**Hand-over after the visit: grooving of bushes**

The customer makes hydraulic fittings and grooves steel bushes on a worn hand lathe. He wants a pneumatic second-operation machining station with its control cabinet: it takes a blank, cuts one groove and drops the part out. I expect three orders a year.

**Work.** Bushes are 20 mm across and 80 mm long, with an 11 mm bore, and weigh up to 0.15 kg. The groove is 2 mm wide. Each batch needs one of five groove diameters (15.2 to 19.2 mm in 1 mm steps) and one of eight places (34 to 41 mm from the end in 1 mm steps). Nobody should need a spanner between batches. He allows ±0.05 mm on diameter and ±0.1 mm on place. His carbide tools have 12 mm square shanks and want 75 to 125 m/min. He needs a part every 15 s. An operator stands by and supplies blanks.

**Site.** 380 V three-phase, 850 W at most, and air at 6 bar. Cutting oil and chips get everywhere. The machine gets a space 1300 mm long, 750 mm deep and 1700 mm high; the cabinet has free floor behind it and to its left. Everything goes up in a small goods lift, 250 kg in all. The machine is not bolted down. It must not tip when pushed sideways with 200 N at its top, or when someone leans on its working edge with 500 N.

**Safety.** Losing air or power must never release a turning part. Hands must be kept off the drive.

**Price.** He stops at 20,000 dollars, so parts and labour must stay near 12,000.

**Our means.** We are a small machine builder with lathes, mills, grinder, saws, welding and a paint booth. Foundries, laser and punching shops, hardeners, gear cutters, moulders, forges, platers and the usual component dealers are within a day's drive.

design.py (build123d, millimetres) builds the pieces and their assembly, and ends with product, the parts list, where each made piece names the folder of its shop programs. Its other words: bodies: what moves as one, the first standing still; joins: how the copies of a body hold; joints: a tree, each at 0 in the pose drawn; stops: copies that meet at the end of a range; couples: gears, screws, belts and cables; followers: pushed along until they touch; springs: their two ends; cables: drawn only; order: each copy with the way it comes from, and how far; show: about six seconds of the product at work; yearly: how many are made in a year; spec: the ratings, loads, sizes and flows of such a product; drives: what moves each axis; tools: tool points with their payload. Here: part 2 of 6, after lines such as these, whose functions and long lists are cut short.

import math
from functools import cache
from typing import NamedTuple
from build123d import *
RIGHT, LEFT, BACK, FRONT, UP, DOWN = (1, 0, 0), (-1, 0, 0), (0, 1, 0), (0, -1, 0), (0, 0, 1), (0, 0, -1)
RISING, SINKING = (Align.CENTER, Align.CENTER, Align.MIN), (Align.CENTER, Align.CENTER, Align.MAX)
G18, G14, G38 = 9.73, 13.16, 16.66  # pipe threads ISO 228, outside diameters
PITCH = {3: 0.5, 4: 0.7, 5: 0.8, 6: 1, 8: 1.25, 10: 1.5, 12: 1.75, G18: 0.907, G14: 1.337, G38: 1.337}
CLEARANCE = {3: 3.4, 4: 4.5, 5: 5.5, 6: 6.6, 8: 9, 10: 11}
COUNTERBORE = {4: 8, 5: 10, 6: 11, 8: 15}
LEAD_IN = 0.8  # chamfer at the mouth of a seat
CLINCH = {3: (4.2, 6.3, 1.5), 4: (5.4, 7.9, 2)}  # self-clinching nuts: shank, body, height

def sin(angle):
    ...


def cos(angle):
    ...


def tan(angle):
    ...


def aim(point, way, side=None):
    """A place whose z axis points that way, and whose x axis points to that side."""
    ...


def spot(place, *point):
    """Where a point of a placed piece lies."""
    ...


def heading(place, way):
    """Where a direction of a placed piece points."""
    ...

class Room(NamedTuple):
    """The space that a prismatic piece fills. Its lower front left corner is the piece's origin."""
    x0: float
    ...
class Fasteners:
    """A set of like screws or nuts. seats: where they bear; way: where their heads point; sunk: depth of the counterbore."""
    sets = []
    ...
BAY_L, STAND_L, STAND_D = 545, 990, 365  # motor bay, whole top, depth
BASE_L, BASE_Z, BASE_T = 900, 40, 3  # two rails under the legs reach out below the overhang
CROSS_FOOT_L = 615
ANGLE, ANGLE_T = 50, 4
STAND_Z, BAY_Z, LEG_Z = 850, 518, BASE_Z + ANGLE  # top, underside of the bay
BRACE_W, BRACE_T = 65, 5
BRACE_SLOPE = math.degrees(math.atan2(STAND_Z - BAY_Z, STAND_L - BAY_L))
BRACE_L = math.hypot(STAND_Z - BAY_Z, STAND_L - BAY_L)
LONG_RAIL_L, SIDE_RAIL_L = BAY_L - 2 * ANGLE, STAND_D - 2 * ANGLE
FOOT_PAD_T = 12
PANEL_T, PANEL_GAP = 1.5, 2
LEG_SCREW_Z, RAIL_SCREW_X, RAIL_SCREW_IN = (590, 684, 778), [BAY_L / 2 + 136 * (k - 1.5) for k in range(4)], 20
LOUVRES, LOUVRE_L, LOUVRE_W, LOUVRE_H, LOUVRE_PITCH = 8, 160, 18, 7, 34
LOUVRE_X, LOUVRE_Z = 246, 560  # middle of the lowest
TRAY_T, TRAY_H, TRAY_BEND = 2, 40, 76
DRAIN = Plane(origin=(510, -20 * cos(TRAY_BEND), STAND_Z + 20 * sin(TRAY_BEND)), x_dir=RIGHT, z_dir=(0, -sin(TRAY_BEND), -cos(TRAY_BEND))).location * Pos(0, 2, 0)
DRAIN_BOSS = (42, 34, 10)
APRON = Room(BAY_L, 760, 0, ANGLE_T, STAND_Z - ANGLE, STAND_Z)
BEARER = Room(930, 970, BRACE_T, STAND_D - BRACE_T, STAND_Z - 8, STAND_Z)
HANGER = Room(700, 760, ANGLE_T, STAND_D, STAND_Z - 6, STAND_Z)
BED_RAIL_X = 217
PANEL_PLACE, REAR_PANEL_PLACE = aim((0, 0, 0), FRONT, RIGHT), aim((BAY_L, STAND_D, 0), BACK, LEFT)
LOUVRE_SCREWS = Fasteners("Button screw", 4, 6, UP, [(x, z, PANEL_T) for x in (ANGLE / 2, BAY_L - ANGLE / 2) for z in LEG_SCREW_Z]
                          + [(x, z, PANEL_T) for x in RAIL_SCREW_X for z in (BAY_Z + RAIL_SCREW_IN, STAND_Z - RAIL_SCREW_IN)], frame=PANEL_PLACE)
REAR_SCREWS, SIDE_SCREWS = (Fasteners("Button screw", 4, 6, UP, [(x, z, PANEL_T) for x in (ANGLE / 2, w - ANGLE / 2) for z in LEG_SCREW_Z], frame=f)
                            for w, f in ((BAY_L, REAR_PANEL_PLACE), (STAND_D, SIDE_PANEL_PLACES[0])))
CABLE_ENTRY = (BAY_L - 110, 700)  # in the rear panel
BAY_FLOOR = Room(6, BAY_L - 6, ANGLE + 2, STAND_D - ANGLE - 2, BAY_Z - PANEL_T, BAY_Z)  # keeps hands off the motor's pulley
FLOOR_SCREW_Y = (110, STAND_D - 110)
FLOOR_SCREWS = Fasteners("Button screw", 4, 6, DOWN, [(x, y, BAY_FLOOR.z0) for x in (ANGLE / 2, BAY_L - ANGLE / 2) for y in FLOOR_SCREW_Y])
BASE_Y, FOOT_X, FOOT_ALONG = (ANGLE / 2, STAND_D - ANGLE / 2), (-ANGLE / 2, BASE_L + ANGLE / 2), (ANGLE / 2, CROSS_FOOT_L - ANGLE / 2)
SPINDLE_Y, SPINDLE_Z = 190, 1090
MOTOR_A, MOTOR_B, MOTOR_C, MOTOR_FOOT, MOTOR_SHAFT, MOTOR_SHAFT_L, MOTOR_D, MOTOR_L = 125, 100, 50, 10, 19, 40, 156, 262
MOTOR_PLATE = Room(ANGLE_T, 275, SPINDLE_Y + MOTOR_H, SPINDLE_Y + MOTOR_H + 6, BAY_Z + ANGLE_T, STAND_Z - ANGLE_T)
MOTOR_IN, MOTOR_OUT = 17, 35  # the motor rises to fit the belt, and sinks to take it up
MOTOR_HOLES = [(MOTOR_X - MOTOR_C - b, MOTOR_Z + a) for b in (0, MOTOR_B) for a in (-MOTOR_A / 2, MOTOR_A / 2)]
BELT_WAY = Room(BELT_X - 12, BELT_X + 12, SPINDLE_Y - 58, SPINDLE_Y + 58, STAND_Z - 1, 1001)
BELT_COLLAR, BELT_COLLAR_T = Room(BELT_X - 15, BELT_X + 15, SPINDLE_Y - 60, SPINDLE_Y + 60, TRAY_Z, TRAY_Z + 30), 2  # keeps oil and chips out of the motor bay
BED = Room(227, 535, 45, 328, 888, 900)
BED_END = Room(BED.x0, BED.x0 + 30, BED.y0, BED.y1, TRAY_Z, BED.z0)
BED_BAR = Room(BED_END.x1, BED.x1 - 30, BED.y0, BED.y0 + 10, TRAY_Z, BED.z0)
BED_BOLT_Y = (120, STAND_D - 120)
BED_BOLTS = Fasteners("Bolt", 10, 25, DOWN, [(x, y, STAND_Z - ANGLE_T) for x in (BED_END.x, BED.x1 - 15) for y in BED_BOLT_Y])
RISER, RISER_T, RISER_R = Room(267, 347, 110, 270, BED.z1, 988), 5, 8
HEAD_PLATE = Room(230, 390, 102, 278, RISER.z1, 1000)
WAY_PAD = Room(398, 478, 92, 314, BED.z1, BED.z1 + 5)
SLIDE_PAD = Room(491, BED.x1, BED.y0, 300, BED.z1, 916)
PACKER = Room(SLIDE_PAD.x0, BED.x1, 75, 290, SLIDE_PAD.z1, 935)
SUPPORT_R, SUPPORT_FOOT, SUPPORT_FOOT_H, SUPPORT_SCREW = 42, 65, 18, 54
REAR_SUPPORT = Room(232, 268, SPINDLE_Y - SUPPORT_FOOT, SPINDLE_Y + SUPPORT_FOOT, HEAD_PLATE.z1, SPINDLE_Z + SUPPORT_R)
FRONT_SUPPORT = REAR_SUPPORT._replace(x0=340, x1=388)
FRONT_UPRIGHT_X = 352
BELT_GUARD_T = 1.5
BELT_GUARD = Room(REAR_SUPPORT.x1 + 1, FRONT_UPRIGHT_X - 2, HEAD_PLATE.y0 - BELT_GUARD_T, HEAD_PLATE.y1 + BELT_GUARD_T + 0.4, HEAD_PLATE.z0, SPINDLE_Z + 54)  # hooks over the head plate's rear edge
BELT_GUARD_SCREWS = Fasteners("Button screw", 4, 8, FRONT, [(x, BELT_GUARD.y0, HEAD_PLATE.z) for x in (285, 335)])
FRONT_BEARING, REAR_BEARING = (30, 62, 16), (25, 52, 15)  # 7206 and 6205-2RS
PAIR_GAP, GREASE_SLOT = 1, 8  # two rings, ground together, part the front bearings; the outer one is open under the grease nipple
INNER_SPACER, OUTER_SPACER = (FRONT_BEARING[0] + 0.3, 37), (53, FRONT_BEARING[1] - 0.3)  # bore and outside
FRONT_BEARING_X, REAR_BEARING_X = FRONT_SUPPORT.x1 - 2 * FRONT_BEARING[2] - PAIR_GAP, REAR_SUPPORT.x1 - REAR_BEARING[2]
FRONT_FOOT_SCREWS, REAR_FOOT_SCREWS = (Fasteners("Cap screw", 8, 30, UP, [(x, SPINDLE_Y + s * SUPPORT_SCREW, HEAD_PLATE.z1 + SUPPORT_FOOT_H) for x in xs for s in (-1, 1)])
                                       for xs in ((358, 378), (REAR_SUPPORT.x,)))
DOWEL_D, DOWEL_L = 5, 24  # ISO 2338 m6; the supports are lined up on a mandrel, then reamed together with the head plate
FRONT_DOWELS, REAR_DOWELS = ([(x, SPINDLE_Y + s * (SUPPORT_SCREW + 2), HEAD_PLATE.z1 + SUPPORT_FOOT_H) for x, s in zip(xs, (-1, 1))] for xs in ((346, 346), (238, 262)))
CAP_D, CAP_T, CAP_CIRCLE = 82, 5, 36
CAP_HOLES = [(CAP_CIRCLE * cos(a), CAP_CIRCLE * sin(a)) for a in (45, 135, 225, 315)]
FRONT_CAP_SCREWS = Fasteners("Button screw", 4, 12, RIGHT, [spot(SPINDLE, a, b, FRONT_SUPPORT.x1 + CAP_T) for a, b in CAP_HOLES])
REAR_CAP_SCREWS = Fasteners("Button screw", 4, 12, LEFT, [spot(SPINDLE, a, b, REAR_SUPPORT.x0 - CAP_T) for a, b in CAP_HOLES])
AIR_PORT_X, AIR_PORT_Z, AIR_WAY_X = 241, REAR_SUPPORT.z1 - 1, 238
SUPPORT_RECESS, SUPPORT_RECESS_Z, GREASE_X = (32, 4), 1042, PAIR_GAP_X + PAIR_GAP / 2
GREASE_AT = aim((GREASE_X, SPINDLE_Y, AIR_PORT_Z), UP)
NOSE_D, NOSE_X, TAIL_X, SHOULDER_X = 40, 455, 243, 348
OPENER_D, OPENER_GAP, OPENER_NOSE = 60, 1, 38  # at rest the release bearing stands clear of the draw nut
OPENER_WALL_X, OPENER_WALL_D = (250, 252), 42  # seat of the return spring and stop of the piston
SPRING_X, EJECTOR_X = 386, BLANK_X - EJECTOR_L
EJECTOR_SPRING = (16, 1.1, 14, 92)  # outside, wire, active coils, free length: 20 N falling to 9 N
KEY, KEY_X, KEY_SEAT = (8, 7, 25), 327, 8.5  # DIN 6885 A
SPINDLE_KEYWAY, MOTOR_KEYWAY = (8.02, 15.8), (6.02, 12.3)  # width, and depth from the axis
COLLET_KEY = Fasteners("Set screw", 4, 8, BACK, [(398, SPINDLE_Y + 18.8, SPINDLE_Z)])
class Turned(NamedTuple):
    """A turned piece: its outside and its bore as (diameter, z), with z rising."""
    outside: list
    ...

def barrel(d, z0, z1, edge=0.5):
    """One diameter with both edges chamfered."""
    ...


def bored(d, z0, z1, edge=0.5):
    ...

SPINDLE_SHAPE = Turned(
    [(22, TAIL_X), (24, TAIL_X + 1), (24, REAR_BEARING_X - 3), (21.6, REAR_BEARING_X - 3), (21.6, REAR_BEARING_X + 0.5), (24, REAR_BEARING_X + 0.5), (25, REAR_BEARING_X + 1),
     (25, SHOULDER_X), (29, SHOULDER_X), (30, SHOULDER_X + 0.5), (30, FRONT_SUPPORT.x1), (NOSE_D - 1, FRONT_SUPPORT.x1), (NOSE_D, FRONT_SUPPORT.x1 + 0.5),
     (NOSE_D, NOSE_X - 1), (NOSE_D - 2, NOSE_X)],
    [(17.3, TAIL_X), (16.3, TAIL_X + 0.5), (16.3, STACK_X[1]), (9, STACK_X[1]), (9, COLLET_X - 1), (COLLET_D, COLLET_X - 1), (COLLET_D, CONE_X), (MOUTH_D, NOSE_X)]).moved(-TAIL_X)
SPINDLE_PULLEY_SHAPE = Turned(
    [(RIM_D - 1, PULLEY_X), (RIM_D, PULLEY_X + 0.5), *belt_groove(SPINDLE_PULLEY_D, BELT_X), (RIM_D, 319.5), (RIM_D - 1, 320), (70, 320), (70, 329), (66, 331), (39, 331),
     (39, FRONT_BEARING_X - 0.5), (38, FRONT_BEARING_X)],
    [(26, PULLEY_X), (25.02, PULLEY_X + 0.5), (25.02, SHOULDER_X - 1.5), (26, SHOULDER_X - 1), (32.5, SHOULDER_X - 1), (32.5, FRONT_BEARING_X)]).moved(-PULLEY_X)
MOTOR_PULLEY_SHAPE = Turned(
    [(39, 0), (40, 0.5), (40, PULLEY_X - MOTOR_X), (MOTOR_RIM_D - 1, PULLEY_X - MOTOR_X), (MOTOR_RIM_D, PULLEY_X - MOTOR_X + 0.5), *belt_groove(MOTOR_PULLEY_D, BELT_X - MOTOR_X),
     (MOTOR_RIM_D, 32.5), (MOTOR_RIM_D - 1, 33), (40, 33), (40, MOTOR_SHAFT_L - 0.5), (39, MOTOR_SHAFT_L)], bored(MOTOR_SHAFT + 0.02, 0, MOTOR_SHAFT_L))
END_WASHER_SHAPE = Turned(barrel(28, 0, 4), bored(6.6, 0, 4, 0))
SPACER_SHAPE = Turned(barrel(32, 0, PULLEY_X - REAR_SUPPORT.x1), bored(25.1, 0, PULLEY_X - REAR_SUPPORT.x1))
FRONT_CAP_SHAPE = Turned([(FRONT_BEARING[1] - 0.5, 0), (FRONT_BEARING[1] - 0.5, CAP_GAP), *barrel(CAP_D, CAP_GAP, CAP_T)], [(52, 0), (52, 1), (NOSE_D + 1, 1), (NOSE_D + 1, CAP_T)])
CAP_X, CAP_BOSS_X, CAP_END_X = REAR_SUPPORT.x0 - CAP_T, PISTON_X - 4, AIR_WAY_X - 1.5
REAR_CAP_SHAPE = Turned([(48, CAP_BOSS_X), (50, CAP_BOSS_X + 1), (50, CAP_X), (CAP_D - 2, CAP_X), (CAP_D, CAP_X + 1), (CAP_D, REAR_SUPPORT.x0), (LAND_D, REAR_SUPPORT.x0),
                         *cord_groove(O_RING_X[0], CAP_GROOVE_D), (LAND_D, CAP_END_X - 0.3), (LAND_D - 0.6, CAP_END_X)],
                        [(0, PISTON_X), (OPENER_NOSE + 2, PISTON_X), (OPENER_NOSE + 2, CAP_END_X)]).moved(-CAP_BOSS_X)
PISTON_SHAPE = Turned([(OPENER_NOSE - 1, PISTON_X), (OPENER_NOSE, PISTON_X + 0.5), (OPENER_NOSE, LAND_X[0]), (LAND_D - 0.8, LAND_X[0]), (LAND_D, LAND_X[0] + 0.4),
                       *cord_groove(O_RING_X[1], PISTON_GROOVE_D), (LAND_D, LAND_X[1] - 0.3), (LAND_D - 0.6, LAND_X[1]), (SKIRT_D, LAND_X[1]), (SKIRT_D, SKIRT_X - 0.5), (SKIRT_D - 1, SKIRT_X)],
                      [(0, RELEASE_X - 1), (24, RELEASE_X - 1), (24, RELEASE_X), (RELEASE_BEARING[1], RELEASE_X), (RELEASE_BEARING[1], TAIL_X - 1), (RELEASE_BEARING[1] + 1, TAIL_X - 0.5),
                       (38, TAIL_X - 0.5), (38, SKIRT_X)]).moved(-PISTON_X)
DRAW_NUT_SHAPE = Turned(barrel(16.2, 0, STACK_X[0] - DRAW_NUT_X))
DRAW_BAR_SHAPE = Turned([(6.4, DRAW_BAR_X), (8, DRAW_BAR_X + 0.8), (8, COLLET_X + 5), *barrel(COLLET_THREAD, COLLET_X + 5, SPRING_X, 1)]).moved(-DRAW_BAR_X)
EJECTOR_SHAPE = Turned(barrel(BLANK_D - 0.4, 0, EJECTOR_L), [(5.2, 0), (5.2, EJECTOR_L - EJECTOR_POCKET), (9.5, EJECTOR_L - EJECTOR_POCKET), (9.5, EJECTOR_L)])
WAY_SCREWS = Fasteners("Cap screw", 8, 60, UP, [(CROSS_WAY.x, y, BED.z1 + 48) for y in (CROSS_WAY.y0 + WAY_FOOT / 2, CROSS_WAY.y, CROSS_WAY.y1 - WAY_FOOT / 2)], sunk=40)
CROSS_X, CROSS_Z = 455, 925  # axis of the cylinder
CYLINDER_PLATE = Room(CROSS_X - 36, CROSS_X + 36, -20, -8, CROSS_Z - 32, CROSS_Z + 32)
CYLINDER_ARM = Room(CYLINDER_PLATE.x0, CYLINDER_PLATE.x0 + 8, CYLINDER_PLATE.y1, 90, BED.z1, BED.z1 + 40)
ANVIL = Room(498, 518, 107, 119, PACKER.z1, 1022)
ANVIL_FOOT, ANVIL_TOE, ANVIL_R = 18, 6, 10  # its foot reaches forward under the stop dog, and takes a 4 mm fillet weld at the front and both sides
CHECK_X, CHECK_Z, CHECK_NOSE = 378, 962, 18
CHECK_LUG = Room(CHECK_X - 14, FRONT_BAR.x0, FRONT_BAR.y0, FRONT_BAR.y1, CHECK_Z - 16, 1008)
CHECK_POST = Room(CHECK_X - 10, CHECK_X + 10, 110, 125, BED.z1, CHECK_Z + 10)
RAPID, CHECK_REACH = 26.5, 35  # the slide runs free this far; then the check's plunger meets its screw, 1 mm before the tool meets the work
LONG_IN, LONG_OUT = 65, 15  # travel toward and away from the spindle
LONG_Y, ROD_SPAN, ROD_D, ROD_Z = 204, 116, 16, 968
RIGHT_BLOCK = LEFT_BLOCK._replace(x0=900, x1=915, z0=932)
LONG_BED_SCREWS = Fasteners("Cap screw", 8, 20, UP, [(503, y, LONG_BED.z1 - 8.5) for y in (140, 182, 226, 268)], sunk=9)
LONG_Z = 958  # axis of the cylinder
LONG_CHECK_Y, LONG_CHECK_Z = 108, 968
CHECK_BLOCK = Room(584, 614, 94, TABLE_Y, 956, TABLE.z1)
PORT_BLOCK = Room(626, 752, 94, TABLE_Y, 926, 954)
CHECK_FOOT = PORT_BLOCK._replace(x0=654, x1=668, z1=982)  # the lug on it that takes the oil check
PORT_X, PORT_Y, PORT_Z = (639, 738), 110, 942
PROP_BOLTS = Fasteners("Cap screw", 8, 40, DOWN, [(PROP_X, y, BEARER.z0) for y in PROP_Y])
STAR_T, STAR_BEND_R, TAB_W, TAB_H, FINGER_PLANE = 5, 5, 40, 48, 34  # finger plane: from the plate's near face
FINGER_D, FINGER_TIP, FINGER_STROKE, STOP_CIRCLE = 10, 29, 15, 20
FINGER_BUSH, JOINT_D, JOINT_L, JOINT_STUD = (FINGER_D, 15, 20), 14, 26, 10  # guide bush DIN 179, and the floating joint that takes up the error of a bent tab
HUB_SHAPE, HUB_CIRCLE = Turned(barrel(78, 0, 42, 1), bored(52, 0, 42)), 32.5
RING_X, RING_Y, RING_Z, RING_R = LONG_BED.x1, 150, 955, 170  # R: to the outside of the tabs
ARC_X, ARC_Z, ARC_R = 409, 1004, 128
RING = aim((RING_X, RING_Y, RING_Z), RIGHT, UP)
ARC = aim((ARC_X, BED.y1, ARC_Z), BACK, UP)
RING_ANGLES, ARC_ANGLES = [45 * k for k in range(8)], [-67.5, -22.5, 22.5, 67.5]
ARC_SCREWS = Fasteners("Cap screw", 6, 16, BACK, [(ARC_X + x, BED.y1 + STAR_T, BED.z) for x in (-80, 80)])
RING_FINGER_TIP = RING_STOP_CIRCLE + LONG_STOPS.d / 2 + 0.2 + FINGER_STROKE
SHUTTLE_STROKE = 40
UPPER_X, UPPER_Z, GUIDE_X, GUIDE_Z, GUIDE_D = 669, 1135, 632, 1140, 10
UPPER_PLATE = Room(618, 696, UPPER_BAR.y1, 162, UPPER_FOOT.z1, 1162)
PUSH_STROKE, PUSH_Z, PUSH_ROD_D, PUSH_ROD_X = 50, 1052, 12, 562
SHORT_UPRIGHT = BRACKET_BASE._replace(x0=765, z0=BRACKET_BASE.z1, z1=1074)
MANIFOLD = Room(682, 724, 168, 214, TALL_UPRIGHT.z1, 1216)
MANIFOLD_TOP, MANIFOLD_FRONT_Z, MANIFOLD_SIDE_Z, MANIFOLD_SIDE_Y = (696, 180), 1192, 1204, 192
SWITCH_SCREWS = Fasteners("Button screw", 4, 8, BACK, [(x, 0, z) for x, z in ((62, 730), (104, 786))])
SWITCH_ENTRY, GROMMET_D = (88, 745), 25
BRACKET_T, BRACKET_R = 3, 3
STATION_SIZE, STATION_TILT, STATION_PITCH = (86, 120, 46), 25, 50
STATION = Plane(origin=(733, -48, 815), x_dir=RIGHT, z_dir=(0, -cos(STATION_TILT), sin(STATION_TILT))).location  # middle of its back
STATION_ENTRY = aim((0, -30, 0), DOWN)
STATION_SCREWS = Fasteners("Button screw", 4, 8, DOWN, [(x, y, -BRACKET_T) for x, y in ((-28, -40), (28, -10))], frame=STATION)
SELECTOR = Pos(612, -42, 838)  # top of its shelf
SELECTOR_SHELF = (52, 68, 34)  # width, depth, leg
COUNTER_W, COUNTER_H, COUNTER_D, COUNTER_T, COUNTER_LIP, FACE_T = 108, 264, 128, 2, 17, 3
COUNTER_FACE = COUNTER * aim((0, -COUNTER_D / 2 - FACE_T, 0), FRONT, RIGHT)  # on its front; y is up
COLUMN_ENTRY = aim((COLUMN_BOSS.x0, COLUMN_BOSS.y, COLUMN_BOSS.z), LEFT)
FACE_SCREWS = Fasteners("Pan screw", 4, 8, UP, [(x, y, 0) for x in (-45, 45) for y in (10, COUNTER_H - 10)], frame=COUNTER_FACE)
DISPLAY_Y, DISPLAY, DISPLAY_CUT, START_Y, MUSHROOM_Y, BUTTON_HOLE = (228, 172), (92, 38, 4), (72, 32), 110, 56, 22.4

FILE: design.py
DISPLAY_SCREWS = Fasteners("Pan screw", 3, 5, UP, [(x, y, DISPLAY[2] - 2) for x in (-41, 41) for y in DISPLAY_Y], frame=COUNTER_FACE)
BULKHEAD = Room(HANGER.x0, HANGER.x1, 70, 220, 796, HANGER.z0)
JUNCTION = BULKHEAD._replace(y0=232, y1=342)
CONDUIT_D, INLET_H = 34.5, 16  # 29 inside: ten 6 mm and twelve 4 mm tubes fill 66% of it
HANGER_SCREWS = Fasteners("Cap screw", 5, 10, DOWN, [(HANGER.x, y, HANGER.z0 - 5) for r in (BULKHEAD, JUNCTION) for y in (r.y0 + 6, r.y1 - 6)])

# ---------------------------------------------------------------- cabinet and its frame, in their own coordinates
RACK = Pos(-400, 400, 0) * Rot(0, 0, 40)
TUBE, TUBE_T, TUBE_R = 40, 1.5, 3
FRAME_W, FRAME_H, FRAME_FOOT = 655, 1870, (-480, 430)  # between the uprights
ANCHOR_IN = 50  # holes for floor anchors, so far from the ends of the feet
CROSS_TUBE_Z = (55, 805, 1210, FRAME_H - TUBE)
STRAP, STRAP_SHIFT = Room(90, 120, -6, 0, 830, FRAME_H - 10), 400
BOX_T = 1.5
CABINET, DOOR_H = Room(3, 607, -160, STRAP.y0, 1274, 1864), 420  # its head, which holds the mains gear behind a screwed cover
CABINET_RIM, RIM_W = CABINET._replace(y0=CABINET.y0 - 2, y1=CABINET.y0), 20
RIM_RIB = Room(CABINET.x0 + BOX_T, CABINET.x1 - BOX_T, CABINET.y0, CABINET.y0 + 20, CABINET.z0 + DOOR_H + 4, CABINET.z0 + DOOR_H + 8)  # behind the bar that the lock pulls on
HEAD_COVER = CABINET_RIM._replace(y0=CABINET_RIM.y0 - 2, y1=CABINET_RIM.y0, z0=CABINET.z0 + DOOR_H + 6)
HEAD_Z = (CABINET.z0 + DOOR_H + CABINET.z1) / 2
COVER_SCREWS = Fasteners("Pan screw", 4, 8, FRONT, [(x, HEAD_COVER.y0, HEAD_Z + z) for x in (CABINET.x0 + 11, CABINET.x1 - 11) for z in (-55, 55)], frame=RACK)
BACK_PLATE = Room(28, 584, -25, -23, 1312, 1676)
VALVE_BOX = Room(43, 573, -127, STRAP.y0, 864, 1203)
LID_GAP, LID_D = 0.2, 24
VALVE_LID = Room(VALVE_BOX.x0 - BOX_T - LID_GAP, VALVE_BOX.x1 + BOX_T + LID_GAP, VALVE_BOX.y0 - 3, VALVE_BOX.y0 - 3 + LID_D, VALVE_BOX.z0 - BOX_T - LID_GAP, VALVE_BOX.z1 + BOX_T + LID_GAP)
STRAP_X = (STRAP.x, STRAP.x + STRAP_SHIFT)
PILLAR_SHAPE = Turned(barrel(14, 0, CABINET.y1 - BOX_T - BACK_PLATE.y1), bored(6, 0, CABINET.y1 - BOX_T - BACK_PLATE.y1, 0))
CABINET_SCREWS = Fasteners("Button screw", 6, 8, FRONT, [(x, CABINET.y1 - BOX_T, z) for x in STRAP_X for z in (1340, HEAD_Z + 50)], frame=RACK)
PLATE_STUDS = Fasteners("Cap screw", 6, 25, BACK, [(x, CABINET.y1, z) for x in (BACK_PLATE.x0 + 20, BACK_PLATE.x1 - 20) for z in (BACK_PLATE.z0 + 12, BACK_PLATE.z1 - 12)], frame=RACK)  # the pillars lock them
PLATE_NUTS = Fasteners("Nut", 6, 0, FRONT, [(x, BACK_PLATE.y0, z) for x, _, z in PLATE_STUDS.seats], frame=RACK)
CLAMP_PLACES = [RACK * Pos(CABINET.x + x, -45, CABINET.z0 + BOX_T) for x in (-238, 238)]
VALVE_BOX_SCREWS = Fasteners("Button screw", 6, 8, FRONT, [(x, VALVE_BOX.y1 - BOX_T, z) for x in STRAP_X for z in (890, 1178)], frame=RACK)
LID_SCREWS = [Fasteners("Button screw", 3, 6, way, [(x, VALVE_BOX.y0 + 13, z) for z in (900, 1167)], frame=RACK) for way, x in ((LEFT, VALVE_LID.x0), (RIGHT, VALVE_LID.x1))]
HINGE_Y, HINGE_Z, HINGE_X, HINGE_L = CABINET_RIM.y0 - 1, CABINET.z0 - 6, (70, 490), 60
DOOR = Room(CABINET.x0, CABINET.x1, HINGE_Y - 6 - DOOR_H, HINGE_Y - 6, HINGE_Z - 18, HINGE_Z + 1)
GASKET_H, TONGUE_REACH = 24, 46  # 45 N at the lock squeeze the soft foam to 17.5; the ramped tongue then lies 12 behind the rim
DOOR_REST, REST_SHIFT = Room(44, 50, -430, 0, DOOR.z0 - TUBE, DOOR.z0), 516
DOOR_SWITCH, DOOR_LAMP, DOOR_LOCK = (108, -500), (128, -548), (305, -535)
DOOR_SWITCH_AT, DOOR_LAMP_AT, DOOR_LOCK_AT = (RACK * aim((*p, DOOR.z0), DOWN) for p in (DOOR_SWITCH, DOOR_LAMP, DOOR_LOCK))
TIE_PLACES = [RACK * Pos(104, y, z) for y, z in ((-120, CABINET.z0 + BOX_T), (-262, DOOR.z0 + BOX_T))]  # hold the door's wires on both sides of the hinge
HINGE_PLACES = [RACK * aim((x + HINGE_L / 2, HINGE_Y, HINGE_Z), way) for x, way in zip(HINGE_X, (RIGHT, LEFT))]
PLC = Room(140, 560, -45, BACK_PLATE.y0, 1398, 1608)
PLC_SUPPLY_W, MODULE, MODULE_D = 86, (111, 105), 48
MODULE_PLACES = [RACK * Pos(PLC.x0 + PLC_SUPPLY_W + MODULE[0] * i, PLC.y0, PLC.z0 + MODULE[1] * j) for i, j in ((0, 0), (1, 0), (0, 1), (1, 1), (2, 1))]
PLC_SCREWS = Fasteners("Pan screw", 4, 8, FRONT, [(x, BACK_PLATE.y0 - 3, z) for x in (PLC.x0 + 12, PLC.x1 - 12) for z in (PLC.z0 - 7, PLC.z1 + 7)], frame=RACK)
TRANSFORMER_AT, TERMINALS_AT = (78, BACK_PLATE.y0, 1535), (82, BACK_PLATE.y0, 1462)
SMALL_SCREWS = Fasteners("Pan screw", 4, 8, FRONT, [(x + s * 36, y - 3, z) for x, y, z in (TRANSFORMER_AT, TERMINALS_AT) for s in (-1, 1)], frame=RACK)
DIN_RAIL = Room(STRAP.x0, STRAP.x1 + STRAP_SHIFT, CABINET.y1 - BOX_T - 7.5, CABINET.y1 - BOX_T, HEAD_Z - 17.5, HEAD_Z + 17.5)  # EN 60715, 35 x 7.5
RAIL_SCREWS = Fasteners("Button screw", 6, 8, FRONT, [(x, DIN_RAIL.y1 - 1, HEAD_Z) for x in STRAP_X], frame=RACK)
GEAR_H, GEAR_SHOULDER, GEAR_TERMINAL = 90, 60, 36  # devices to DIN 43880
BREAKER, PRIMARY_FUSE, SECONDARY_FUSE, CONTACTOR, OVERLOAD, SPINDLE_RELAY, MONITOR, SAFETY_RELAY = (RACK * aim((x, DIN_RAIL.y0, HEAD_Z), FRONT, RIGHT) for x in (155, 200, 220, 265, 315, 355, 395, 450))
ISOLATOR, ISOLATOR_L = aim((CABINET.x0, -100, HEAD_Z), LEFT), 55
GLAND_Y, GLANDS = -80, {12: (15, 7), 16: (19, 8.4), 20: (24, 14.4), 50: (55, CONDUIT_D + 0.5)}  # thread: across flats, bore
BIG_GLANDS = [aim((CABINET.x1, GLAND_Y, z), RIGHT) for z in (1562, 1520, 1480)] + [aim((110, GLAND_Y, CABINET.z1), UP)]
GLAND_PLACES = [RACK * place for place in BIG_GLANDS] + [REAR_PANEL_PLACE * Pos(*CABLE_ENTRY, PANEL_T), COLUMN_ENTRY]
SMALL_GLANDS = [aim((CABINET.x1, GLAND_Y, z), RIGHT) for z in (1610, 1382, 1348)] + [aim((VALVE_BOX.x1, -60, z), RIGHT) for z in (1150, 1120)]
SMALL_GLAND_PLACES = [RACK * place for place in SMALL_GLANDS] + [STATION * STATION_ENTRY]
AIR_GLANDS = [aim((VALVE_BOX.x0, -60, z), LEFT) for z in (1095, 1040)]
AIR_GLAND_PLACES = [RACK * place for place in AIR_GLANDS]
GAUGE, GAUGE_D, GAUGE_DROP = aim((256, -60, VALVE_BOX.z0), DOWN), 50, 60
BUNDLE_GLAND = aim((470, -60, VALVE_BOX.z0), DOWN)
ISLAND_X, ISLAND_Z, ISLAND_L = 170, (1030, 945), 250
ISLAND_PLACES = [RACK * aim((ISLAND_X, VALVE_BOX.y1 - BOX_T, z), FRONT) for z in ISLAND_Z]
VALVE_X = [29 + 24 * k for k in range(9)]
OUTLETS = [(x, -21, 6 if k < 3 else 4) for k, x in enumerate(VALVE_X)] + [(x, -7, 6) for x in VALVE_X[:2]]  # place and tube: two valves for cylinders, one for a single line, six for stops
PRESSURE_PORT = aim((9, 20, 22), UP)
ISLAND_SCREWS = Fasteners("Button screw", 4, 8, BACK, [(ISLAND_X + x, VALVE_BOX.y1, z) for x in (10, ISLAND_L - 10) for z in ISLAND_Z], frame=RACK)
CARD, CARD_HOLES, CARD_LIFT, CARD_CHANNELS = (130, 60, 1.6), [(x, y) for x in (4.5, 125.5) for y in (4.5, 55.5)], 10, 9
STANDOFF_HOLE = 4.2
CARD_PLACES = [aim((x, VALVE_BOX.y1 - CARD_LIFT, 1110), FRONT, RIGHT) for x in (160, 310)]
CARD_INPUT, CARD_OUTPUT = (CARD[0] / 2, 52), (CARD[0] / 2, 8)  # middles of its two rows of terminals
CARD_SWITCH = (CARD[0] - 7, CARD[1] / 2)  # middle of the terminals that join a pressure switch to two cores of the multicore
CARD_SCREWS = Fasteners("Pan screw", 3, 6, FRONT, [spot(card, x, y, CARD[2]) for card in CARD_PLACES for x, y in CARD_HOLES], frame=RACK)
BACK_PLATE_NUTS = [aim((x, BACK_PLATE.y1, z), BACK) for s in (PLC_SCREWS, SMALL_SCREWS) for x, _, z in s.seats]
COVER_NUTS = [aim((x, CABINET_RIM.y1, z), BACK) for x, _, z in COVER_SCREWS.seats]
FACE_NUTS = [aim((x, COUNTER_T - COUNTER_D / 2, z), BACK) for x, z, _ in FACE_SCREWS.seats]
LID_NUTS = [aim((x, y, z), way) for s, x, way in zip(LID_SCREWS, (VALVE_BOX.x0 + BOX_T, VALVE_BOX.x1 - BOX_T), (RIGHT, LEFT)) for _, y, z in s.seats]
EARTH_PLACES = [RACK * aim((72, BACK_PLATE.y0, 1650), FRONT), RACK * aim((130, CABINET.y1 - BOX_T, 1291), FRONT), RACK * aim((150, -290, DOOR.z0 + BOX_T), UP, LEFT),
                aim((140, MOTOR_PLATE.y0, 790), FRONT)]  # back plate, cabinet, door and stand
AIR_UNIT = Pos(-TUBE, TUBE / 2, 1062)  # on the left upright's outer face
AIR_UNIT_X = -26
AIR_UNIT_BOLTS = Fasteners("Cap screw", 5, 12, RIGHT, [(TUBE_T - TUBE, TUBE / 2, AIR_UNIT.position.Z + z) for z in (-12, 12)], sunk=TUBE, frame=RACK)


# ---------------------------------------------------------------- air cylinders and their fittings
class Square(NamedTuple):
    """A tie-rod cylinder with square caps, with the screw pattern, rod thread and ports of ISO 15552. port_angles: (front, rear), from +y."""
    bore: float
    stroke: float
    side: float
    length: float
    cap: float
    grid: float
    collar: float
    collar_h: float
    rod: float
    reach: float
    thread: float
    thread_l: float
    port: float
    port_angles: tuple = (0, 0)

    def port_place(self, k):
        """The front (0) or rear (1) port."""
        return Rot(0, 0, self.port_angles[k]) * aim((0, self.side / 2, (-self.cap / 2, self.cap / 2 - self.length)[k]), BACK, RIGHT)

    tube = property(lambda s: s.bore + 4)
    socket = property(lambda s: min(15, s.cap - 1))


class Round(NamedTuple):
    """A round cylinder with a threaded nose, to ISO 6432; the rear port lies on its axis."""
    bore: float
    stroke: float
    d: float
    length: float
    cap: float
    nose: float
    nose_l: float
    rod: float
    reach: float
    thread_l: float
    port: float

    def port_place(self, k):
        return (aim((0, self.d / 2 - 1, -self.cap / 2), BACK, RIGHT), aim((0, 0, -self.length), DOWN, RIGHT))[k]

    tube = property(lambda s: s.bore + 1.6)


class Check(NamedTuple):
    """An oil check with an M16 x 1.5 nose and a needle under its knob. reach: from the shoulder to the rod's end, as drawn."""
    stroke: float
    length: float
    knob: float
    out: float
    reach: float


CROSS_CYLINDER = Square(40, 40, 54, 145, 30, 38, 35, 12, 16, 30, 12, 24, G14)
LONG_CYLINDER = Square(32, LONG_IN + LONG_OUT, 47, 174, 28, 32.5, 30, 18, 12, 26, 10, 22, G18)
UPPER_CYLINDER = Square(32, SHUTTLE_STROKE, 50, 76, 14, 32.5, 22, 8, 12, 22, 10, 22, G18, (90, 0))  # a short-capped type
PUSH_CYLINDER = Round(20, PUSH_STROKE, 26, 126, 16, 22, 20, 8, 24, 20, G18)
STOP_CYLINDER = Round(16, FINGER_STROKE, 20, 100, 12, 16, 17, 6, 22, 16, 5)
CROSS_CHECK = Check(15, 50, 27, 15, CHECK_REACH)
LONG_CHECK = Check(LONG_IN + LONG_OUT, 100, 20, LONG_OUT, CHECK_FOOT.x1 - CHECK_BLOCK.x1 + 12)
CROSS_AT = aim((CROSS_X, CYLINDER_PLATE.y0, CROSS_Z), BACK, RIGHT)
LONG_AT = aim((RIGHT_BLOCK.x0 - LONG_CYLINDER.length, LONG_Y, LONG_Z), LEFT, BACK)
UPPER_AT = aim((UPPER_X, UPPER_PLATE.y0, UPPER_Z), BACK, LEFT)
PUSH_AT = aim((SHORT_UPRIGHT.x1, SPINDLE_Y, PUSH_Z), LEFT, FRONT)
CROSS_CHECK_AT = aim((CHECK_X, CHECK_LUG.y0, CHECK_Z), BACK)
LONG_CHECK_AT = aim((CHECK_FOOT.x1, LONG_CHECK_Y, LONG_CHECK_Z), LEFT)
STOP_PLACES = [star * Rot(0, 0, a) * aim((r, 0, FINGER_PLANE), LEFT, FRONT) for star, r, angles in ((RING, RING_R, RING_ANGLES), (ARC, ARC_R, ARC_ANGLES)) for a in angles]
FINGER_AT = STOP_CYLINDER.reach + JOINT_L
RING_FINGER_SHAPE, ARC_FINGER_SHAPE = (Turned(barrel(FINGER_D - 0.06, 0, r - FINGER_AT - tip, 0.3)) for r, tip in ((RING_R, RING_FINGER_TIP), (ARC_R, FINGER_TIP)))
FINGER_BUSH_PLACES = [place * Pos(0, 0, r - HUB_SHAPE.bore[1][0] / 2) * Rot(180, 0, 0) for place, r in zip(STOP_PLACES, [RING_R] * 8 + [ARC_R] * 4)]
STOP_SWITCH_TURN = Rot(0, 0, 90)  # the reed switch of a stop cylinder lies on the side of the plate


def switches(place, unit):
    """Where the two reed switches sit on the barrel."""
    return [place * Pos(0, 0, z) for z in (-unit.cap - 12, unit.cap + 12 - unit.length)]


def corners(unit, z):
    return [(a * unit.grid / 2, b * unit.grid / 2, z) for a in (-1, 1) for b in (-1, 1)]


CROSS_MOUNT = Fasteners("Cap screw", 6, 25, BACK, [spot(CROSS_AT, *p) for p in corners(CROSS_CYLINDER, CYLINDER_PLATE.size[1])])
LONG_MOUNT = Fasteners("Cap screw", 6, 20, RIGHT, [spot(LONG_AT, *p) for p in corners(LONG_CYLINDER, -LONG_CYLINDER.length - 8.5)], sunk=7)
UPPER_MOUNT = Fasteners("Cap screw", 6, 20, BACK, [spot(UPPER_AT, *p) for p in corners(UPPER_CYLINDER, UPPER_PLATE.size[1])])


class Fitting(NamedTuple):
    """A brass push-in fitting: thread, its length, hexagon, body, height and reach of the tube's socket, tube."""
    thread: float
    thread_l: float
    hexagon: float
    body: float
    height: float
    reach: float
    tube: float


ELBOW, SMALL_ELBOW, TEE = Fitting(G18, 5, 13, 11, 11, 16, 6), Fitting(5, 4, 8, 8, 9, 12, 4), Fitting(5, 4, 8, 8, 21, 13, 4)
THROTTLE, BIG_THROTTLE = Fitting(G18, 5, 14, 13, 11, 17, 6), Fitting(G14, 7, 17, 16, 12, 19, 6)
NIPPLE_L = 30
NIPPLE_AT = aim((MANIFOLD.x1, MANIFOLD_SIDE_Y, MANIFOLD_SIDE_Z), RIGHT)
BIG_THROTTLES = [CROSS_AT * CROSS_CYLINDER.port_place(k) for k in (0, 1)]
THROTTLES = [aim((PORT_X[0], PORT_BLOCK.y0, PORT_Z), FRONT, (cos(35), 0, -sin(35))), aim((PORT_X[1], PORT_BLOCK.y0, PORT_Z), FRONT, RIGHT),
             UPPER_AT * UPPER_CYLINDER.port_place(1) * Rot(0, 0, -90), aim((*MANIFOLD_TOP, MANIFOLD.z1), UP, (cos(20), sin(20), 0))]
PUSH_THROTTLE = NIPPLE_AT * aim((0, 0, NIPPLE_L), UP, (0, -1, 0))  # has no check valve, so it brakes the pusher both ways
ELBOWS = [aim((AIR_PORT_X, SPINDLE_Y, AIR_PORT_Z), UP, BACK),
          *[LONG_AT * LONG_CYLINDER.port_place(k) * Rot(0, 0, 180) for k in (0, 1)], *[aim((x, PORT_Y, PORT_BLOCK.z0), DOWN, BACK) for x in PORT_X],
          UPPER_AT * UPPER_CYLINDER.port_place(0), PUSH_AT * PUSH_CYLINDER.port_place(0) * Rot(0, 0, 180), PUSH_AT * PUSH_CYLINDER.port_place(1) * Rot(0, 0, 240),
          aim((MANIFOLD_TOP[0], MANIFOLD.y0, MANIFOLD_FRONT_Z), FRONT, UP), aim((MANIFOLD_TOP[0], MANIFOLD.y1, MANIFOLD_SIDE_Z), BACK, RIGHT)]
SMALL_ELBOWS = [place * STOP_CYLINDER.port_place(1) * Rot(0, 0, 90) for place in STOP_PLACES]
TUBE_TIES = [aim(at, way) for at, way in (((512, -124, 822), (2, 1, -2)), ((845, -22, 905), (1, -2, -6)), ((836, -34, 828), (-2, -1, -6)))]  # black bands round the tubes in front
ARC_HOOP, RING_HOOP = 238, 279  # radii of the tubes round the stop cylinders
TUBE_TIES += [ARC * Rot(0, 0, 48) * aim((ARC_HOOP, 0, -5), BACK)]
TEES = [place * STOP_CYLINDER.port_place(0) for place in STOP_PLACES]


# ================================================================ features
def block(room, r=0, mode=Mode.ADD):
    """The room as a solid or a pocket, its upright edges rounded by r."""
    with BuildPart(mode=Mode.PRIVATE) as box:
        Box(*room.size, align=Align.MIN)
        if r:
            fillet(box.edges().filter_by(Axis.Z), r)
    add(room.at * box.part, mode=mode)


def boss(d, points, way, height):
    with Locations(*[aim(p, way) for p in points]):
        Cylinder(d / 2, height, align=RISING)


def hole(d, points, way, depth):
    """Holes into a face that looks that way."""
    with Locations(*[aim(p, way) for p in points]):
        Cylinder(d / 2, depth, align=SINKING, mode=Mode.SUBTRACT)


def seat(d, points, way, depth):
    """The bore for a bearing, bush or rod, with its lead-in."""
    hole(d, points, way, depth)
    with Locations(*[aim(p, way) for p in points]):
        Cone(d / 2, d / 2 + LEAD_IN, LEAD_IN, align=SINKING, mode=Mode.SUBTRACT)


def tapped(d, points, way, depth, pitch=None):
    """Threads of that depth, drilled two pitches deeper."""
    pitch = pitch or PITCH[d]
    hole(d, points, way, depth)
    hole(round(20 * (d - pitch) + 0.01) / 20, points, way, depth + 2 * pitch)


def clear(*sets):
    """Clearance holes and counterbores for these screws."""
    for s in sets:
        hole(CLEARANCE[s.d], s.seats, s.way, s.length)
        if s.sunk:
            hole(COUNTERBORE[s.d], s.seats, tuple(-v for v in s.way), s.sunk)


def tap(*sets):
    """Threads for these screws."""
    for s in sets:
        tapped(s.d, s.seats, s.way, s.length + 2 * PITCH[s.d])


def clinch_holes(d, places, t):
    """Holes for the self-clinching nuts that stand at these places."""
    for place in places:
        hole(CLINCH[d][0], [tuple(place.position)], heading(place, UP), t)


def outline(points, r=0):
    """A polygon; a point may carry the radius of its corner."""
    with BuildSketch(mode=Mode.PRIVATE) as sketch:
        with BuildLine():
            Polyline(*[p[:2] for p in points], close=True)
        make_face()
        for p in points:
            if radius := (p[2] if len(p) > 2 else r):
                fillet(sketch.vertices().sort_by_distance((*p[:2], 0))[0], radius)
    face = sketch.sketch.face()
    return face if face.normal_at().Z > 0 else -face


def plate(plane, points, t, r=0, mode=Mode.ADD):
    """The polygon, drawn on that plane and extruded along its normal."""
    extrude(plane * outline(points, r), t, dir=plane.z_dir, mode=mode)


def turn(shape, mode=Mode.ADD):
    """Revolves a turned piece's section about z."""
    bore = shape.bore[::-1] or [(0, shape.outside[-1][1])]
    foot = [] if shape.bore and shape.bore[0][0] else [(0, shape.outside[0][1])]
    revolve(Plane.XZ * outline([(d / 2, z) for d, z in shape.outside + bore + foot]), Axis.Z, mode=mode)


def hexagon(across, z0, z1, mode=Mode.ADD):
    plate(Plane.XY.offset(z0), [(across / 2 / cos(30) * cos(a), across / 2 / cos(30) * sin(a)) for a in range(0, 360, 60)], z1 - z0, mode=mode)


def flange(start, end, t, r, angle, shape, on=Plane.XY):
    """Bends a flange up from the edge start to end of a sheet that lies on the plane and left of that edge.
    shape: its outline, along the edge and away from the bend; or just its length."""
    along = Vector(*start) - Vector(*end)
    edge = on.location * aim((*end, 0), UP, tuple(along))
    if not isinstance(shape, list):
        shape = [(0, 0), (along.length, 0), (along.length, shape), (0, shape)]
    root = edge * Plane.XZ.location * outline([(0, 0), (along.length, 0), (along.length, t), (0, t)])
    revolve(root, Axis(spot(edge, 0, 0, t + r), heading(edge, RIGHT)), angle)
    leg = edge * Pos(0, 0, t + r) * Rot(angle, 0, 0) * Pos(0, 0, -t - r)
    plate(Plane(leg), shape, t)
    return Plane(leg)


def pan(length, width, height, t, angle=90, on=Plane.XY):
    """A sheet tray with its outer corner at the origin; the walls meet corner to corner for welding. Bend radius t."""
    back = 2 * t * tan(angle / 2)
    wall = (height - 2 * t * (1 - cos(angle)) - t * cos(angle)) / sin(angle)
    floor = [(back, back), (length - back, back), (length - back, width - back), (back, width - back)]
    plate(on, floor, t)
    for a, b in zip(floor, floor[1:] + floor[:1]):
        run = Vector(*b) - Vector(*a)
        relief, span = run.normalized() * t, run.length - 2 * t
        low, high = (t + t * sin(angle) + s * cos(angle) - 0.2 for s in (0, wall))
        flange(tuple(Vector(*a) + relief)[:2], tuple(Vector(*b) - relief)[:2], t, t, angle, [(-low, 0), (span + low, 0), (span + high, wall), (-high, wall)], on)


def angle_bar(w, h, t, length):
    plate(Plane.XY, [(0, 0), (w, 0), (w, t), (t, t), (t, h), (0, h)], length)


def square_tube(w, h, t, r, length):
    for a, mode in ((0, Mode.ADD), (t, Mode.SUBTRACT)):
        plate(Plane.XY, [(x * (w / 2 - a), y * (h / 2 - a)) for x, y in ((-1, -1), (1, -1), (1, 1), (-1, 1))], length, r - a, mode)


def bar(room, through=(), into=()):
    """A plain bar with clearance holes for some screws and threads for others."""
    with BuildPart() as piece, room.datum():
        block(room)
        clear(*through)
        tap(*into)
    return piece.part


def round_piece(shape):
    with BuildPart() as piece:
        turn(shape)
    return piece.part


def height(shape):
    return shape.outside[-1][1]


# ================================================================ stand
def make_leg():
    with BuildPart() as leg:
        angle_bar(ANGLE, ANGLE, ANGLE_T, STAND_Z - LEG_Z)
        hole(4, [(ANGLE / 2, 0, z - LEG_Z) for z in LEG_SCREW_Z], FRONT, ANGLE_T)
        hole(4, [(0, ANGLE / 2, z - LEG_Z) for z in LEG_SCREW_Z], LEFT, ANGLE_T)
    return leg.part


def make_long_rail():
    with BuildPart() as rail:
        angle_bar(ANGLE, ANGLE, ANGLE_T, LONG_RAIL_L)
        hole(4, [(RAIL_SCREW_IN, 0, x - ANGLE) for x in RAIL_SCREW_X], FRONT, ANGLE_T)
    return rail.part


def make_side_rail():
    with BuildPart() as rail:
        angle_bar(ANGLE, ANGLE, ANGLE_T, SIDE_RAIL_L)
        hole(4, [(ANGLE / 2, 0, y - ANGLE) for y in FLOOR_SCREW_Y], FRONT, ANGLE_T)
    return rail.part


def make_base_rail():
    with BuildPart() as rail:
        square_tube(ANGLE, ANGLE, BASE_T, 2 * BASE_T, BASE_L)
    return rail.part


def make_cross_foot():
    with BuildPart() as tube:
        square_tube(ANGLE, ANGLE, BASE_T, 2 * BASE_T, CROSS_FOOT_L)
        hole(14, [(0, ANGLE / 2, y) for y in FOOT_ALONG], BACK, BASE_T)  # for the studs of the feet
    return tube.part


def make_bay_floor():
    f = BAY_FLOOR
    with BuildPart() as floor:
        with f.datum():
            block(f, 4)
            clear(FLOOR_SCREWS)
        with BuildSketch(f.plan()):
            with Locations((130, f.y)), GridLocations(20, 0, 7, 1):
                SlotOverall(LOUVRE_L, 6, rotation=90)  # the motor's cooling air comes in here
        extrude(amount=PANEL_T, mode=Mode.SUBTRACT)
    return floor.part


def make_bed_rail():
    with BuildPart() as rail:
        angle_bar(ANGLE, ANGLE, ANGLE_T, SIDE_RAIL_L)
        hole(CLEARANCE[10], [(ANGLE / 2, 0, y - ANGLE) for y in BED_BOLT_Y], FRONT, ANGLE_T)
    return rail.part


def brace(start, end):
    """An angle with both ends mitred."""
    with BuildPart() as piece:
        angle_bar(BRACE_W, ANGLE, BRACE_T, BRACE_L)
        split(bisect_by=Plane(origin=(0, 0, 0), z_dir=(-sin(start), 0, cos(start))))
        split(bisect_by=Plane(origin=(0, 0, BRACE_L), z_dir=(sin(end), 0, -cos(end))))
    return piece.part


def make_front_brace():
    return brace(90 - BRACE_SLOPE, -BRACE_SLOPE)


def make_rear_brace():
    return brace(BRACE_SLOPE, BRACE_SLOPE - 90)


def make_foot_pad():
    with BuildPart() as pad:
        Box(ANGLE, ANGLE, FOOT_PAD_T, align=SINKING)
        Hole(6)
    return pad.part


def make_apron():
    return bar(APRON)


def make_bearer():
    return bar(BEARER, [PROP_BOLTS])


def make_hanger():
    return bar(HANGER, into=[HANGER_SCREWS])


def make_motor_plate():
    p = MOTOR_PLATE
    with BuildPart() as piece:
        plate(p.face(), [(p.x0, p.z0), (p.x1, p.z0, 10), (p.x1, STAND_Z - 70, 10), (BED_RAIL_X, STAND_Z - 70, 5), (BED_RAIL_X, p.z1), (p.x0, p.z1)], p.size[1])
        with BuildSketch(p.face()):
            with Locations(*[(x, z + (MOTOR_IN - MOTOR_OUT) / 2) for x, z in MOTOR_HOLES]):
                SlotCenterToCenter(MOTOR_IN + MOTOR_OUT, CLEARANCE[8], rotation=90)
            with Locations((62, p.z)):
                RectangleRounded(70, 240, 15)  # lets the cooling air and the cable through
        extrude(amount=p.size[1], mode=Mode.SUBTRACT)
    return piece.part

def make_tray():
    with BuildPart() as tray:
        pan(STAND_L, STAND_D, TRAY_H, TRAY_T, TRAY_BEND)
        with Locations((0, 0, -STAND_Z)):
            block(BELT_WAY, 6, Mode.SUBTRACT)
            clear(BED_BOLTS, PROP_BOLTS)
            hole(14, [spot(DRAIN, 0, 0, 1)], heading(DRAIN, UP), 6)
    return tray.part


def make_belt_collar():
    with BuildPart() as collar:
        square_tube(*BELT_COLLAR.size[:2], BELT_COLLAR_T, 2 * BELT_COLLAR_T, BELT_COLLAR.size[2])
    return collar.part


def make_drain_boss():
    with BuildPart() as piece:
        Box(*DRAIN_BOSS, align=RISING)
        Hole(G38 / 2)
    return piece.part


def bay_panel():
    plate(Plane.XY, [(PANEL_GAP, BAY_Z), (BAY_L - PANEL_GAP, BAY_Z), (BAY_L - PANEL_GAP, STAND_Z - PANEL_GAP), (PANEL_GAP, STAND_Z - PANEL_GAP)], PANEL_T)


def make_rear_panel():
    with BuildPart() as panel:
        bay_panel()
        clear(REAR_SCREWS)
        hole(20.4, [(*CABLE_ENTRY, PANEL_T)], UP, PANEL_T)
        with BuildSketch():
            with Locations(*[(LOUVRE_X, LOUVRE_Z + 24 + k * LOUVRE_PITCH * 0.75) for k in range(LOUVRES)]):
                SlotOverall(LOUVRE_L, 6)  # vents
        extrude(amount=PANEL_T, mode=Mode.SUBTRACT)
    return panel.part


def make_louvre_panel():
    with BuildPart() as panel:
        bay_panel()
        hole(CLEARANCE[4], [(x, z, PANEL_T) for x, _, z in SWITCH_SCREWS.seats], UP, PANEL_T)
        hole(GROMMET_D, [(*SWITCH_ENTRY, PANEL_T)], UP, PANEL_T)
        clear(LOUVRE_SCREWS)
        half, y = LOUVRE_L / 2, LOUVRE_W / 2
        roof = [(-half, -y, 0), (half, -y, 0), (half, y, 0), (-half, y, 0), (LOUVRE_H - half, -y, LOUVRE_H), (half - LOUVRE_H, -y, LOUVRE_H)]
        hood = Solid(Shell([Face(Wire.make_polygon([roof[k] for k in f])) for f in ((0, 3, 2, 1), (0, 1, 5, 4), (4, 5, 2, 3), (0, 4, 3), (1, 2, 5))])).fix()
        with Locations(*[(LOUVRE_X, LOUVRE_Z + k * LOUVRE_PITCH) for k in range(LOUVRES)]):
            add(Pos(0, 0, PANEL_T) * hood)
            add(hood, mode=Mode.SUBTRACT)
    return panel.part


def make_side_panel():
    with BuildPart() as panel:
        plate(Plane.XY, [(8, BAY_Z + 12), (STAND_D - 8, BAY_Z + 12), (STAND_D - 8, STAND_Z - 4), (8, STAND_Z - 4)], PANEL_T, 3)
        clear(SIDE_SCREWS)
    return panel.part


def make_station_bracket():
    w, h, t, r = STATION_SIZE[0] / 2, STATION_SIZE[1] / 2, BRACKET_T, BRACKET_R
    back = Plane(origin=(0, 0, 0), x_dir=RIGHT, z_dir=DOWN)  # its y runs down the slope
    with BuildPart() as bracket:
        plate(back, [(-w, -h + 36), (w, -h + 36), (w, h + 8), (-w, h + 8)], t)
        for start, end, angle in (((-w, -h + 36), (w, -h + 36), 90 - STATION_TILT), ((w, h + 8), (-w, h + 8), 90 + STATION_TILT)):
            centre = spot(STATION * back.location, 0, start[1], t + r)
            flange(start, end, t, r, angle, -centre[1], back)  # both legs run level to the stand
        clear(STATION_SCREWS)
        hole(24, [spot(STATION_ENTRY, 0, 0, 0)], UP, t)
    return bracket.part


def make_selector_shelf():
    w, d, leg = SELECTOR_SHELF
    t, back = BRACKET_T, -SELECTOR.position.Y - BRACKET_T - BRACKET_R
    top = Plane(origin=(0, 0, 0), x_dir=LEFT, z_dir=DOWN)
    with BuildPart() as shelf:
        plate(top, [(-w / 2, back - d, 8), (w / 2, back - d, 8), (w / 2, back), (-w / 2, back)], t)
        flange((w / 2, back), (-w / 2, back), t, BRACKET_R, 90, leg - t - BRACKET_R, top)
        hole(BUTTON_HOLE, [(0, 0, 0)], UP, t)
    return shelf.part


# ================================================================ bed
def make_bed_plate():
    with BuildPart() as piece, BED.datum():
        block(BED)
        block(BELT_WAY, 6, Mode.SUBTRACT)
        tap(WAY_SCREWS, ARC_SCREWS)
    return piece.part


def make_bed_end():
    return bar(BED_END, into=[BED_BOLTS])


def make_bed_bar():
    return bar(BED_BAR)


def make_riser():
    with BuildPart() as riser:
        square_tube(*RISER.size[:2], RISER_T, RISER_R, RISER.size[2])
    return riser.part


def make_head_plate():
    with BuildPart() as piece, HEAD_PLATE.datum():
        block(HEAD_PLATE, 5)
        block(BELT_WAY, 6, Mode.SUBTRACT)
        tap(FRONT_FOOT_SCREWS, REAR_FOOT_SCREWS, BELT_GUARD_SCREWS)
        hole(DOWEL_D, FRONT_DOWELS + REAR_DOWELS, UP, SUPPORT_FOOT_H + HEAD_PLATE.size[2])
    return piece.part


def make_way_pad():
    return bar(WAY_PAD, [WAY_SCREWS])


def make_slide_pad():
    return bar(SLIDE_PAD)


def make_packer():
    with BuildPart() as piece, PACKER.datum():
        block(PACKER)
        hole(8, [(x, y, PACKER.z1) for x, y, _ in LONG_BED_SCREWS.seats], UP, PACKER.size[2])
    return piece.part


def make_anvil():
    a = ANVIL
    front, toe = a.y0 - ANVIL_FOOT, a.z0 + ANVIL_TOE
    with BuildPart() as anvil:
        plate(a.end(), [(front, a.z0), (a.y1, a.z0), (a.y1, a.z1), (a.y0, a.z1), (a.y0, toe + ANVIL_FOOT, ANVIL_R), (front, toe)], a.size[0])
    return anvil.part


def make_cylinder_plate():
    with BuildPart() as piece, CYLINDER_PLATE.datum():
        block(CYLINDER_PLATE)
        hole(CROSS_CYLINDER.collar + 0.4, [(CROSS_X, CYLINDER_PLATE.y0, CROSS_Z)], FRONT, CYLINDER_PLATE.size[1])
        clear(CROSS_MOUNT)
    return piece.part


def make_cylinder_arm():
    return bar(CYLINDER_ARM)


def make_check_post():
    with BuildPart() as piece, CHECK_POST.datum():
        block(CHECK_POST)
        hole(6, [(CHECK_X, CHECK_POST.y0, CHECK_Z)], FRONT, CHECK_POST.size[1])
    return piece.part


# ================================================================ headstock
def support(room, upright_x):
    """A round-topped upright on a foot."""
    y, top = SPINDLE_Y, room.z0 + SUPPORT_FOOT_H
    plate(room.end(), [(room.y0, room.z0), (room.y1, room.z0), (room.y1, top, 3), (room.y0, top, 3)], room.size[0])
    side = room.end().offset(upright_x - room.x0)
    half = [(SUPPORT_R + 8, top - 5, 0), (SUPPORT_R + 8, top, 0), (SUPPORT_R, top, 5.4), (SUPPORT_R, SPINDLE_Z, 0)]
    plate(side, [(y + s * w, z, r) for s in (1, -1) for w, z, r in half[::s]], room.x1 - upright_x)
    with room.datum():
        boss(2 * SUPPORT_R, [(upright_x, y, SPINDLE_Z)], RIGHT, room.x1 - upright_x)


def make_front_support():
    s = FRONT_SUPPORT
    with BuildPart() as piece:
        support(s, FRONT_UPRIGHT_X)
        with s.datum():
            seat(FRONT_BEARING[1], [(s.x1, SPINDLE_Y, SPINDLE_Z)], RIGHT, s.x1 - FRONT_BEARING_X)
            hole(54, [(s.x1, SPINDLE_Y, SPINDLE_Z)], RIGHT, s.x1 - FRONT_UPRIGHT_X)
            clear(FRONT_FOOT_SCREWS)
            hole(DOWEL_D, FRONT_DOWELS, UP, SUPPORT_FOOT_H)
            tap(FRONT_CAP_SCREWS)
            port = [spot(GREASE_AT, 0, 0, 0)]
            hole(12, port, DOWN, 2)
            tapped(6, port, UP, 6)
            hole(2, port, UP, SUPPORT_R)
    return piece.part


def make_rear_support():
    s = REAR_SUPPORT
    with BuildPart() as piece:
        support(s, s.x0)
        with s.datum():
            seat(REAR_BEARING[1], [(s.x1, SPINDLE_Y, SPINDLE_Z)], RIGHT, s.x1 - OPENER_WALL_X[1])
            seat(OPENER_D, [(s.x0, SPINDLE_Y, SPINDLE_Z)], LEFT, OPENER_WALL_X[0] - s.x0)  # the opener's cylinder
            hole(OPENER_WALL_D, [(s.x0, SPINDLE_Y, SPINDLE_Z)], LEFT, s.size[0])
            hole(SUPPORT_RECESS[0], [(s.x1, SPINDLE_Y, SUPPORT_RECESS_Z)], RIGHT, SUPPORT_RECESS[1])
            clear(REAR_FOOT_SCREWS)
            hole(DOWEL_D, REAR_DOWELS, UP, SUPPORT_FOOT_H)
            tap(REAR_CAP_SCREWS)
            port = [(AIR_PORT_X, SPINDLE_Y, AIR_PORT_Z)]
            hole(16, port, DOWN, 2)
            tapped(G18, port, UP, 6)
            hole(2, [(AIR_WAY_X, SPINDLE_Y, AIR_PORT_Z)], UP, SUPPORT_R)
    return piece.part


def make_belt_guard():
    g, f, t = BELT_GUARD, FRONT_SUPPORT, BELT_GUARD_T
    across = g._replace(x0=g.x0 - 1, x1=g.x1 + 1)
    with BuildPart() as guard:
        pan(*g.size, t, on=Plane(origin=(0, g.size[1], g.size[2]), x_dir=RIGHT, z_dir=DOWN))
        with g.datum():
            block(across._replace(y0=g.y0 + t + 0.1, y1=g.y1 - t - 0.1, z1=HEAD_PLATE.z1), mode=Mode.SUBTRACT)  # its ends stand on the head plate
            block(across._replace(x0=f.x0, y0=f.y0 - 1, y1=f.y1 + 1, z1=f.z0 + SUPPORT_FOOT_H + 1), mode=Mode.SUBTRACT)  # foot of the front support
            block(across._replace(y0=SPINDLE_Y - 22, y1=SPINDLE_Y + 22, z1=SPINDLE_Z + 22), mode=Mode.SUBTRACT)  # lets it down over the spindle
            clear(BELT_GUARD_SCREWS)
    return guard.part


def make_front_cap():
    with BuildPart() as cap:
        turn(FRONT_CAP_SHAPE)
        hole(CLEARANCE[4], [(a, b, CAP_T) for a, b in CAP_HOLES], UP, CAP_T)
    return cap.part


def make_rear_cap():
    with BuildPart() as cap:
        turn(REAR_CAP_SHAPE)
        hole(CLEARANCE[4], [(a, b, CAP_X - CAP_BOSS_X) for a, b in CAP_HOLES], DOWN, CAP_T)
    return cap.part


def make_opener_piston():
    return round_piece(PISTON_SHAPE)


def make_spindle():
    with BuildPart() as spindle:
        turn(SPINDLE_SHAPE)
        with BuildSketch(Plane.YZ.offset(KEY_SEAT)):
            with Locations((0, KEY_X - TAIL_X)):
                SlotOverall(KEY[2], KEY[0], rotation=90)
        extrude(amount=KEY[1], mode=Mode.SUBTRACT)
        hole(4, [(0, -NOSE_D / 2, COLLET_KEY.seats[0][0] - TAIL_X)], FRONT, NOSE_D / 2)
    return spindle.part


def keyway(w, to, length):
    with Locations((0, 0, length / 2)):
        Box(to, w, length, align=(Align.MIN, Align.CENTER, Align.CENTER), mode=Mode.SUBTRACT)


def make_spindle_pulley():
    with BuildPart() as pulley:
        turn(SPINDLE_PULLEY_SHAPE)
        keyway(*SPINDLE_KEYWAY, height(SPINDLE_PULLEY_SHAPE))
    return pulley.part


def make_motor_pulley():
    with BuildPart() as pulley:
        turn(MOTOR_PULLEY_SHAPE)
        keyway(*MOTOR_KEYWAY, MOTOR_SHAFT_L)
    return pulley.part


def make_end_washer():
    return round_piece(END_WASHER_SHAPE)


def make_spindle_spacer():
    return round_piece(SPACER_SHAPE)


def make_inner_spacer():
    with BuildPart() as ring:
        Cylinder(INNER_SPACER[1] / 2, PAIR_GAP, align=RISING)
        Hole(INNER_SPACER[0] / 2)
    return ring.part


def make_outer_spacer():
    with BuildPart() as ring:
        Cylinder(OUTER_SPACER[1] / 2, PAIR_GAP, align=RISING)
        Hole(OUTER_SPACER[0] / 2)
        keyway(GREASE_SLOT, OUTER_SPACER[1], PAIR_GAP)
    return ring.part


def make_draw_nut():
    with BuildPart() as nut:
        turn(DRAW_NUT_SHAPE)
        tapped(8, [(0, 0, height(DRAW_NUT_SHAPE))], UP, 16)
        hole(2.5, [(x, 0, 0) for x in (-3.5, 3.5)], DOWN, 5)  # for a pin spanner
    return nut.part


def make_draw_bar():
    with BuildPart() as rod:
        turn(DRAW_BAR_SHAPE)
        tapped(4, [(0, 0, height(DRAW_BAR_SHAPE))], UP, 10)
    return rod.part


def make_ejector():
    return round_piece(EJECTOR_SHAPE)


def make_ejector_spring():
    outer, wire, _, _ = EJECTOR_SPRING
    return round_piece(Turned([(outer, 0), (outer, EJECTOR_X - SPRING_X)], bored(outer - 2 * wire, 0, EJECTOR_X - SPRING_X, 0)))
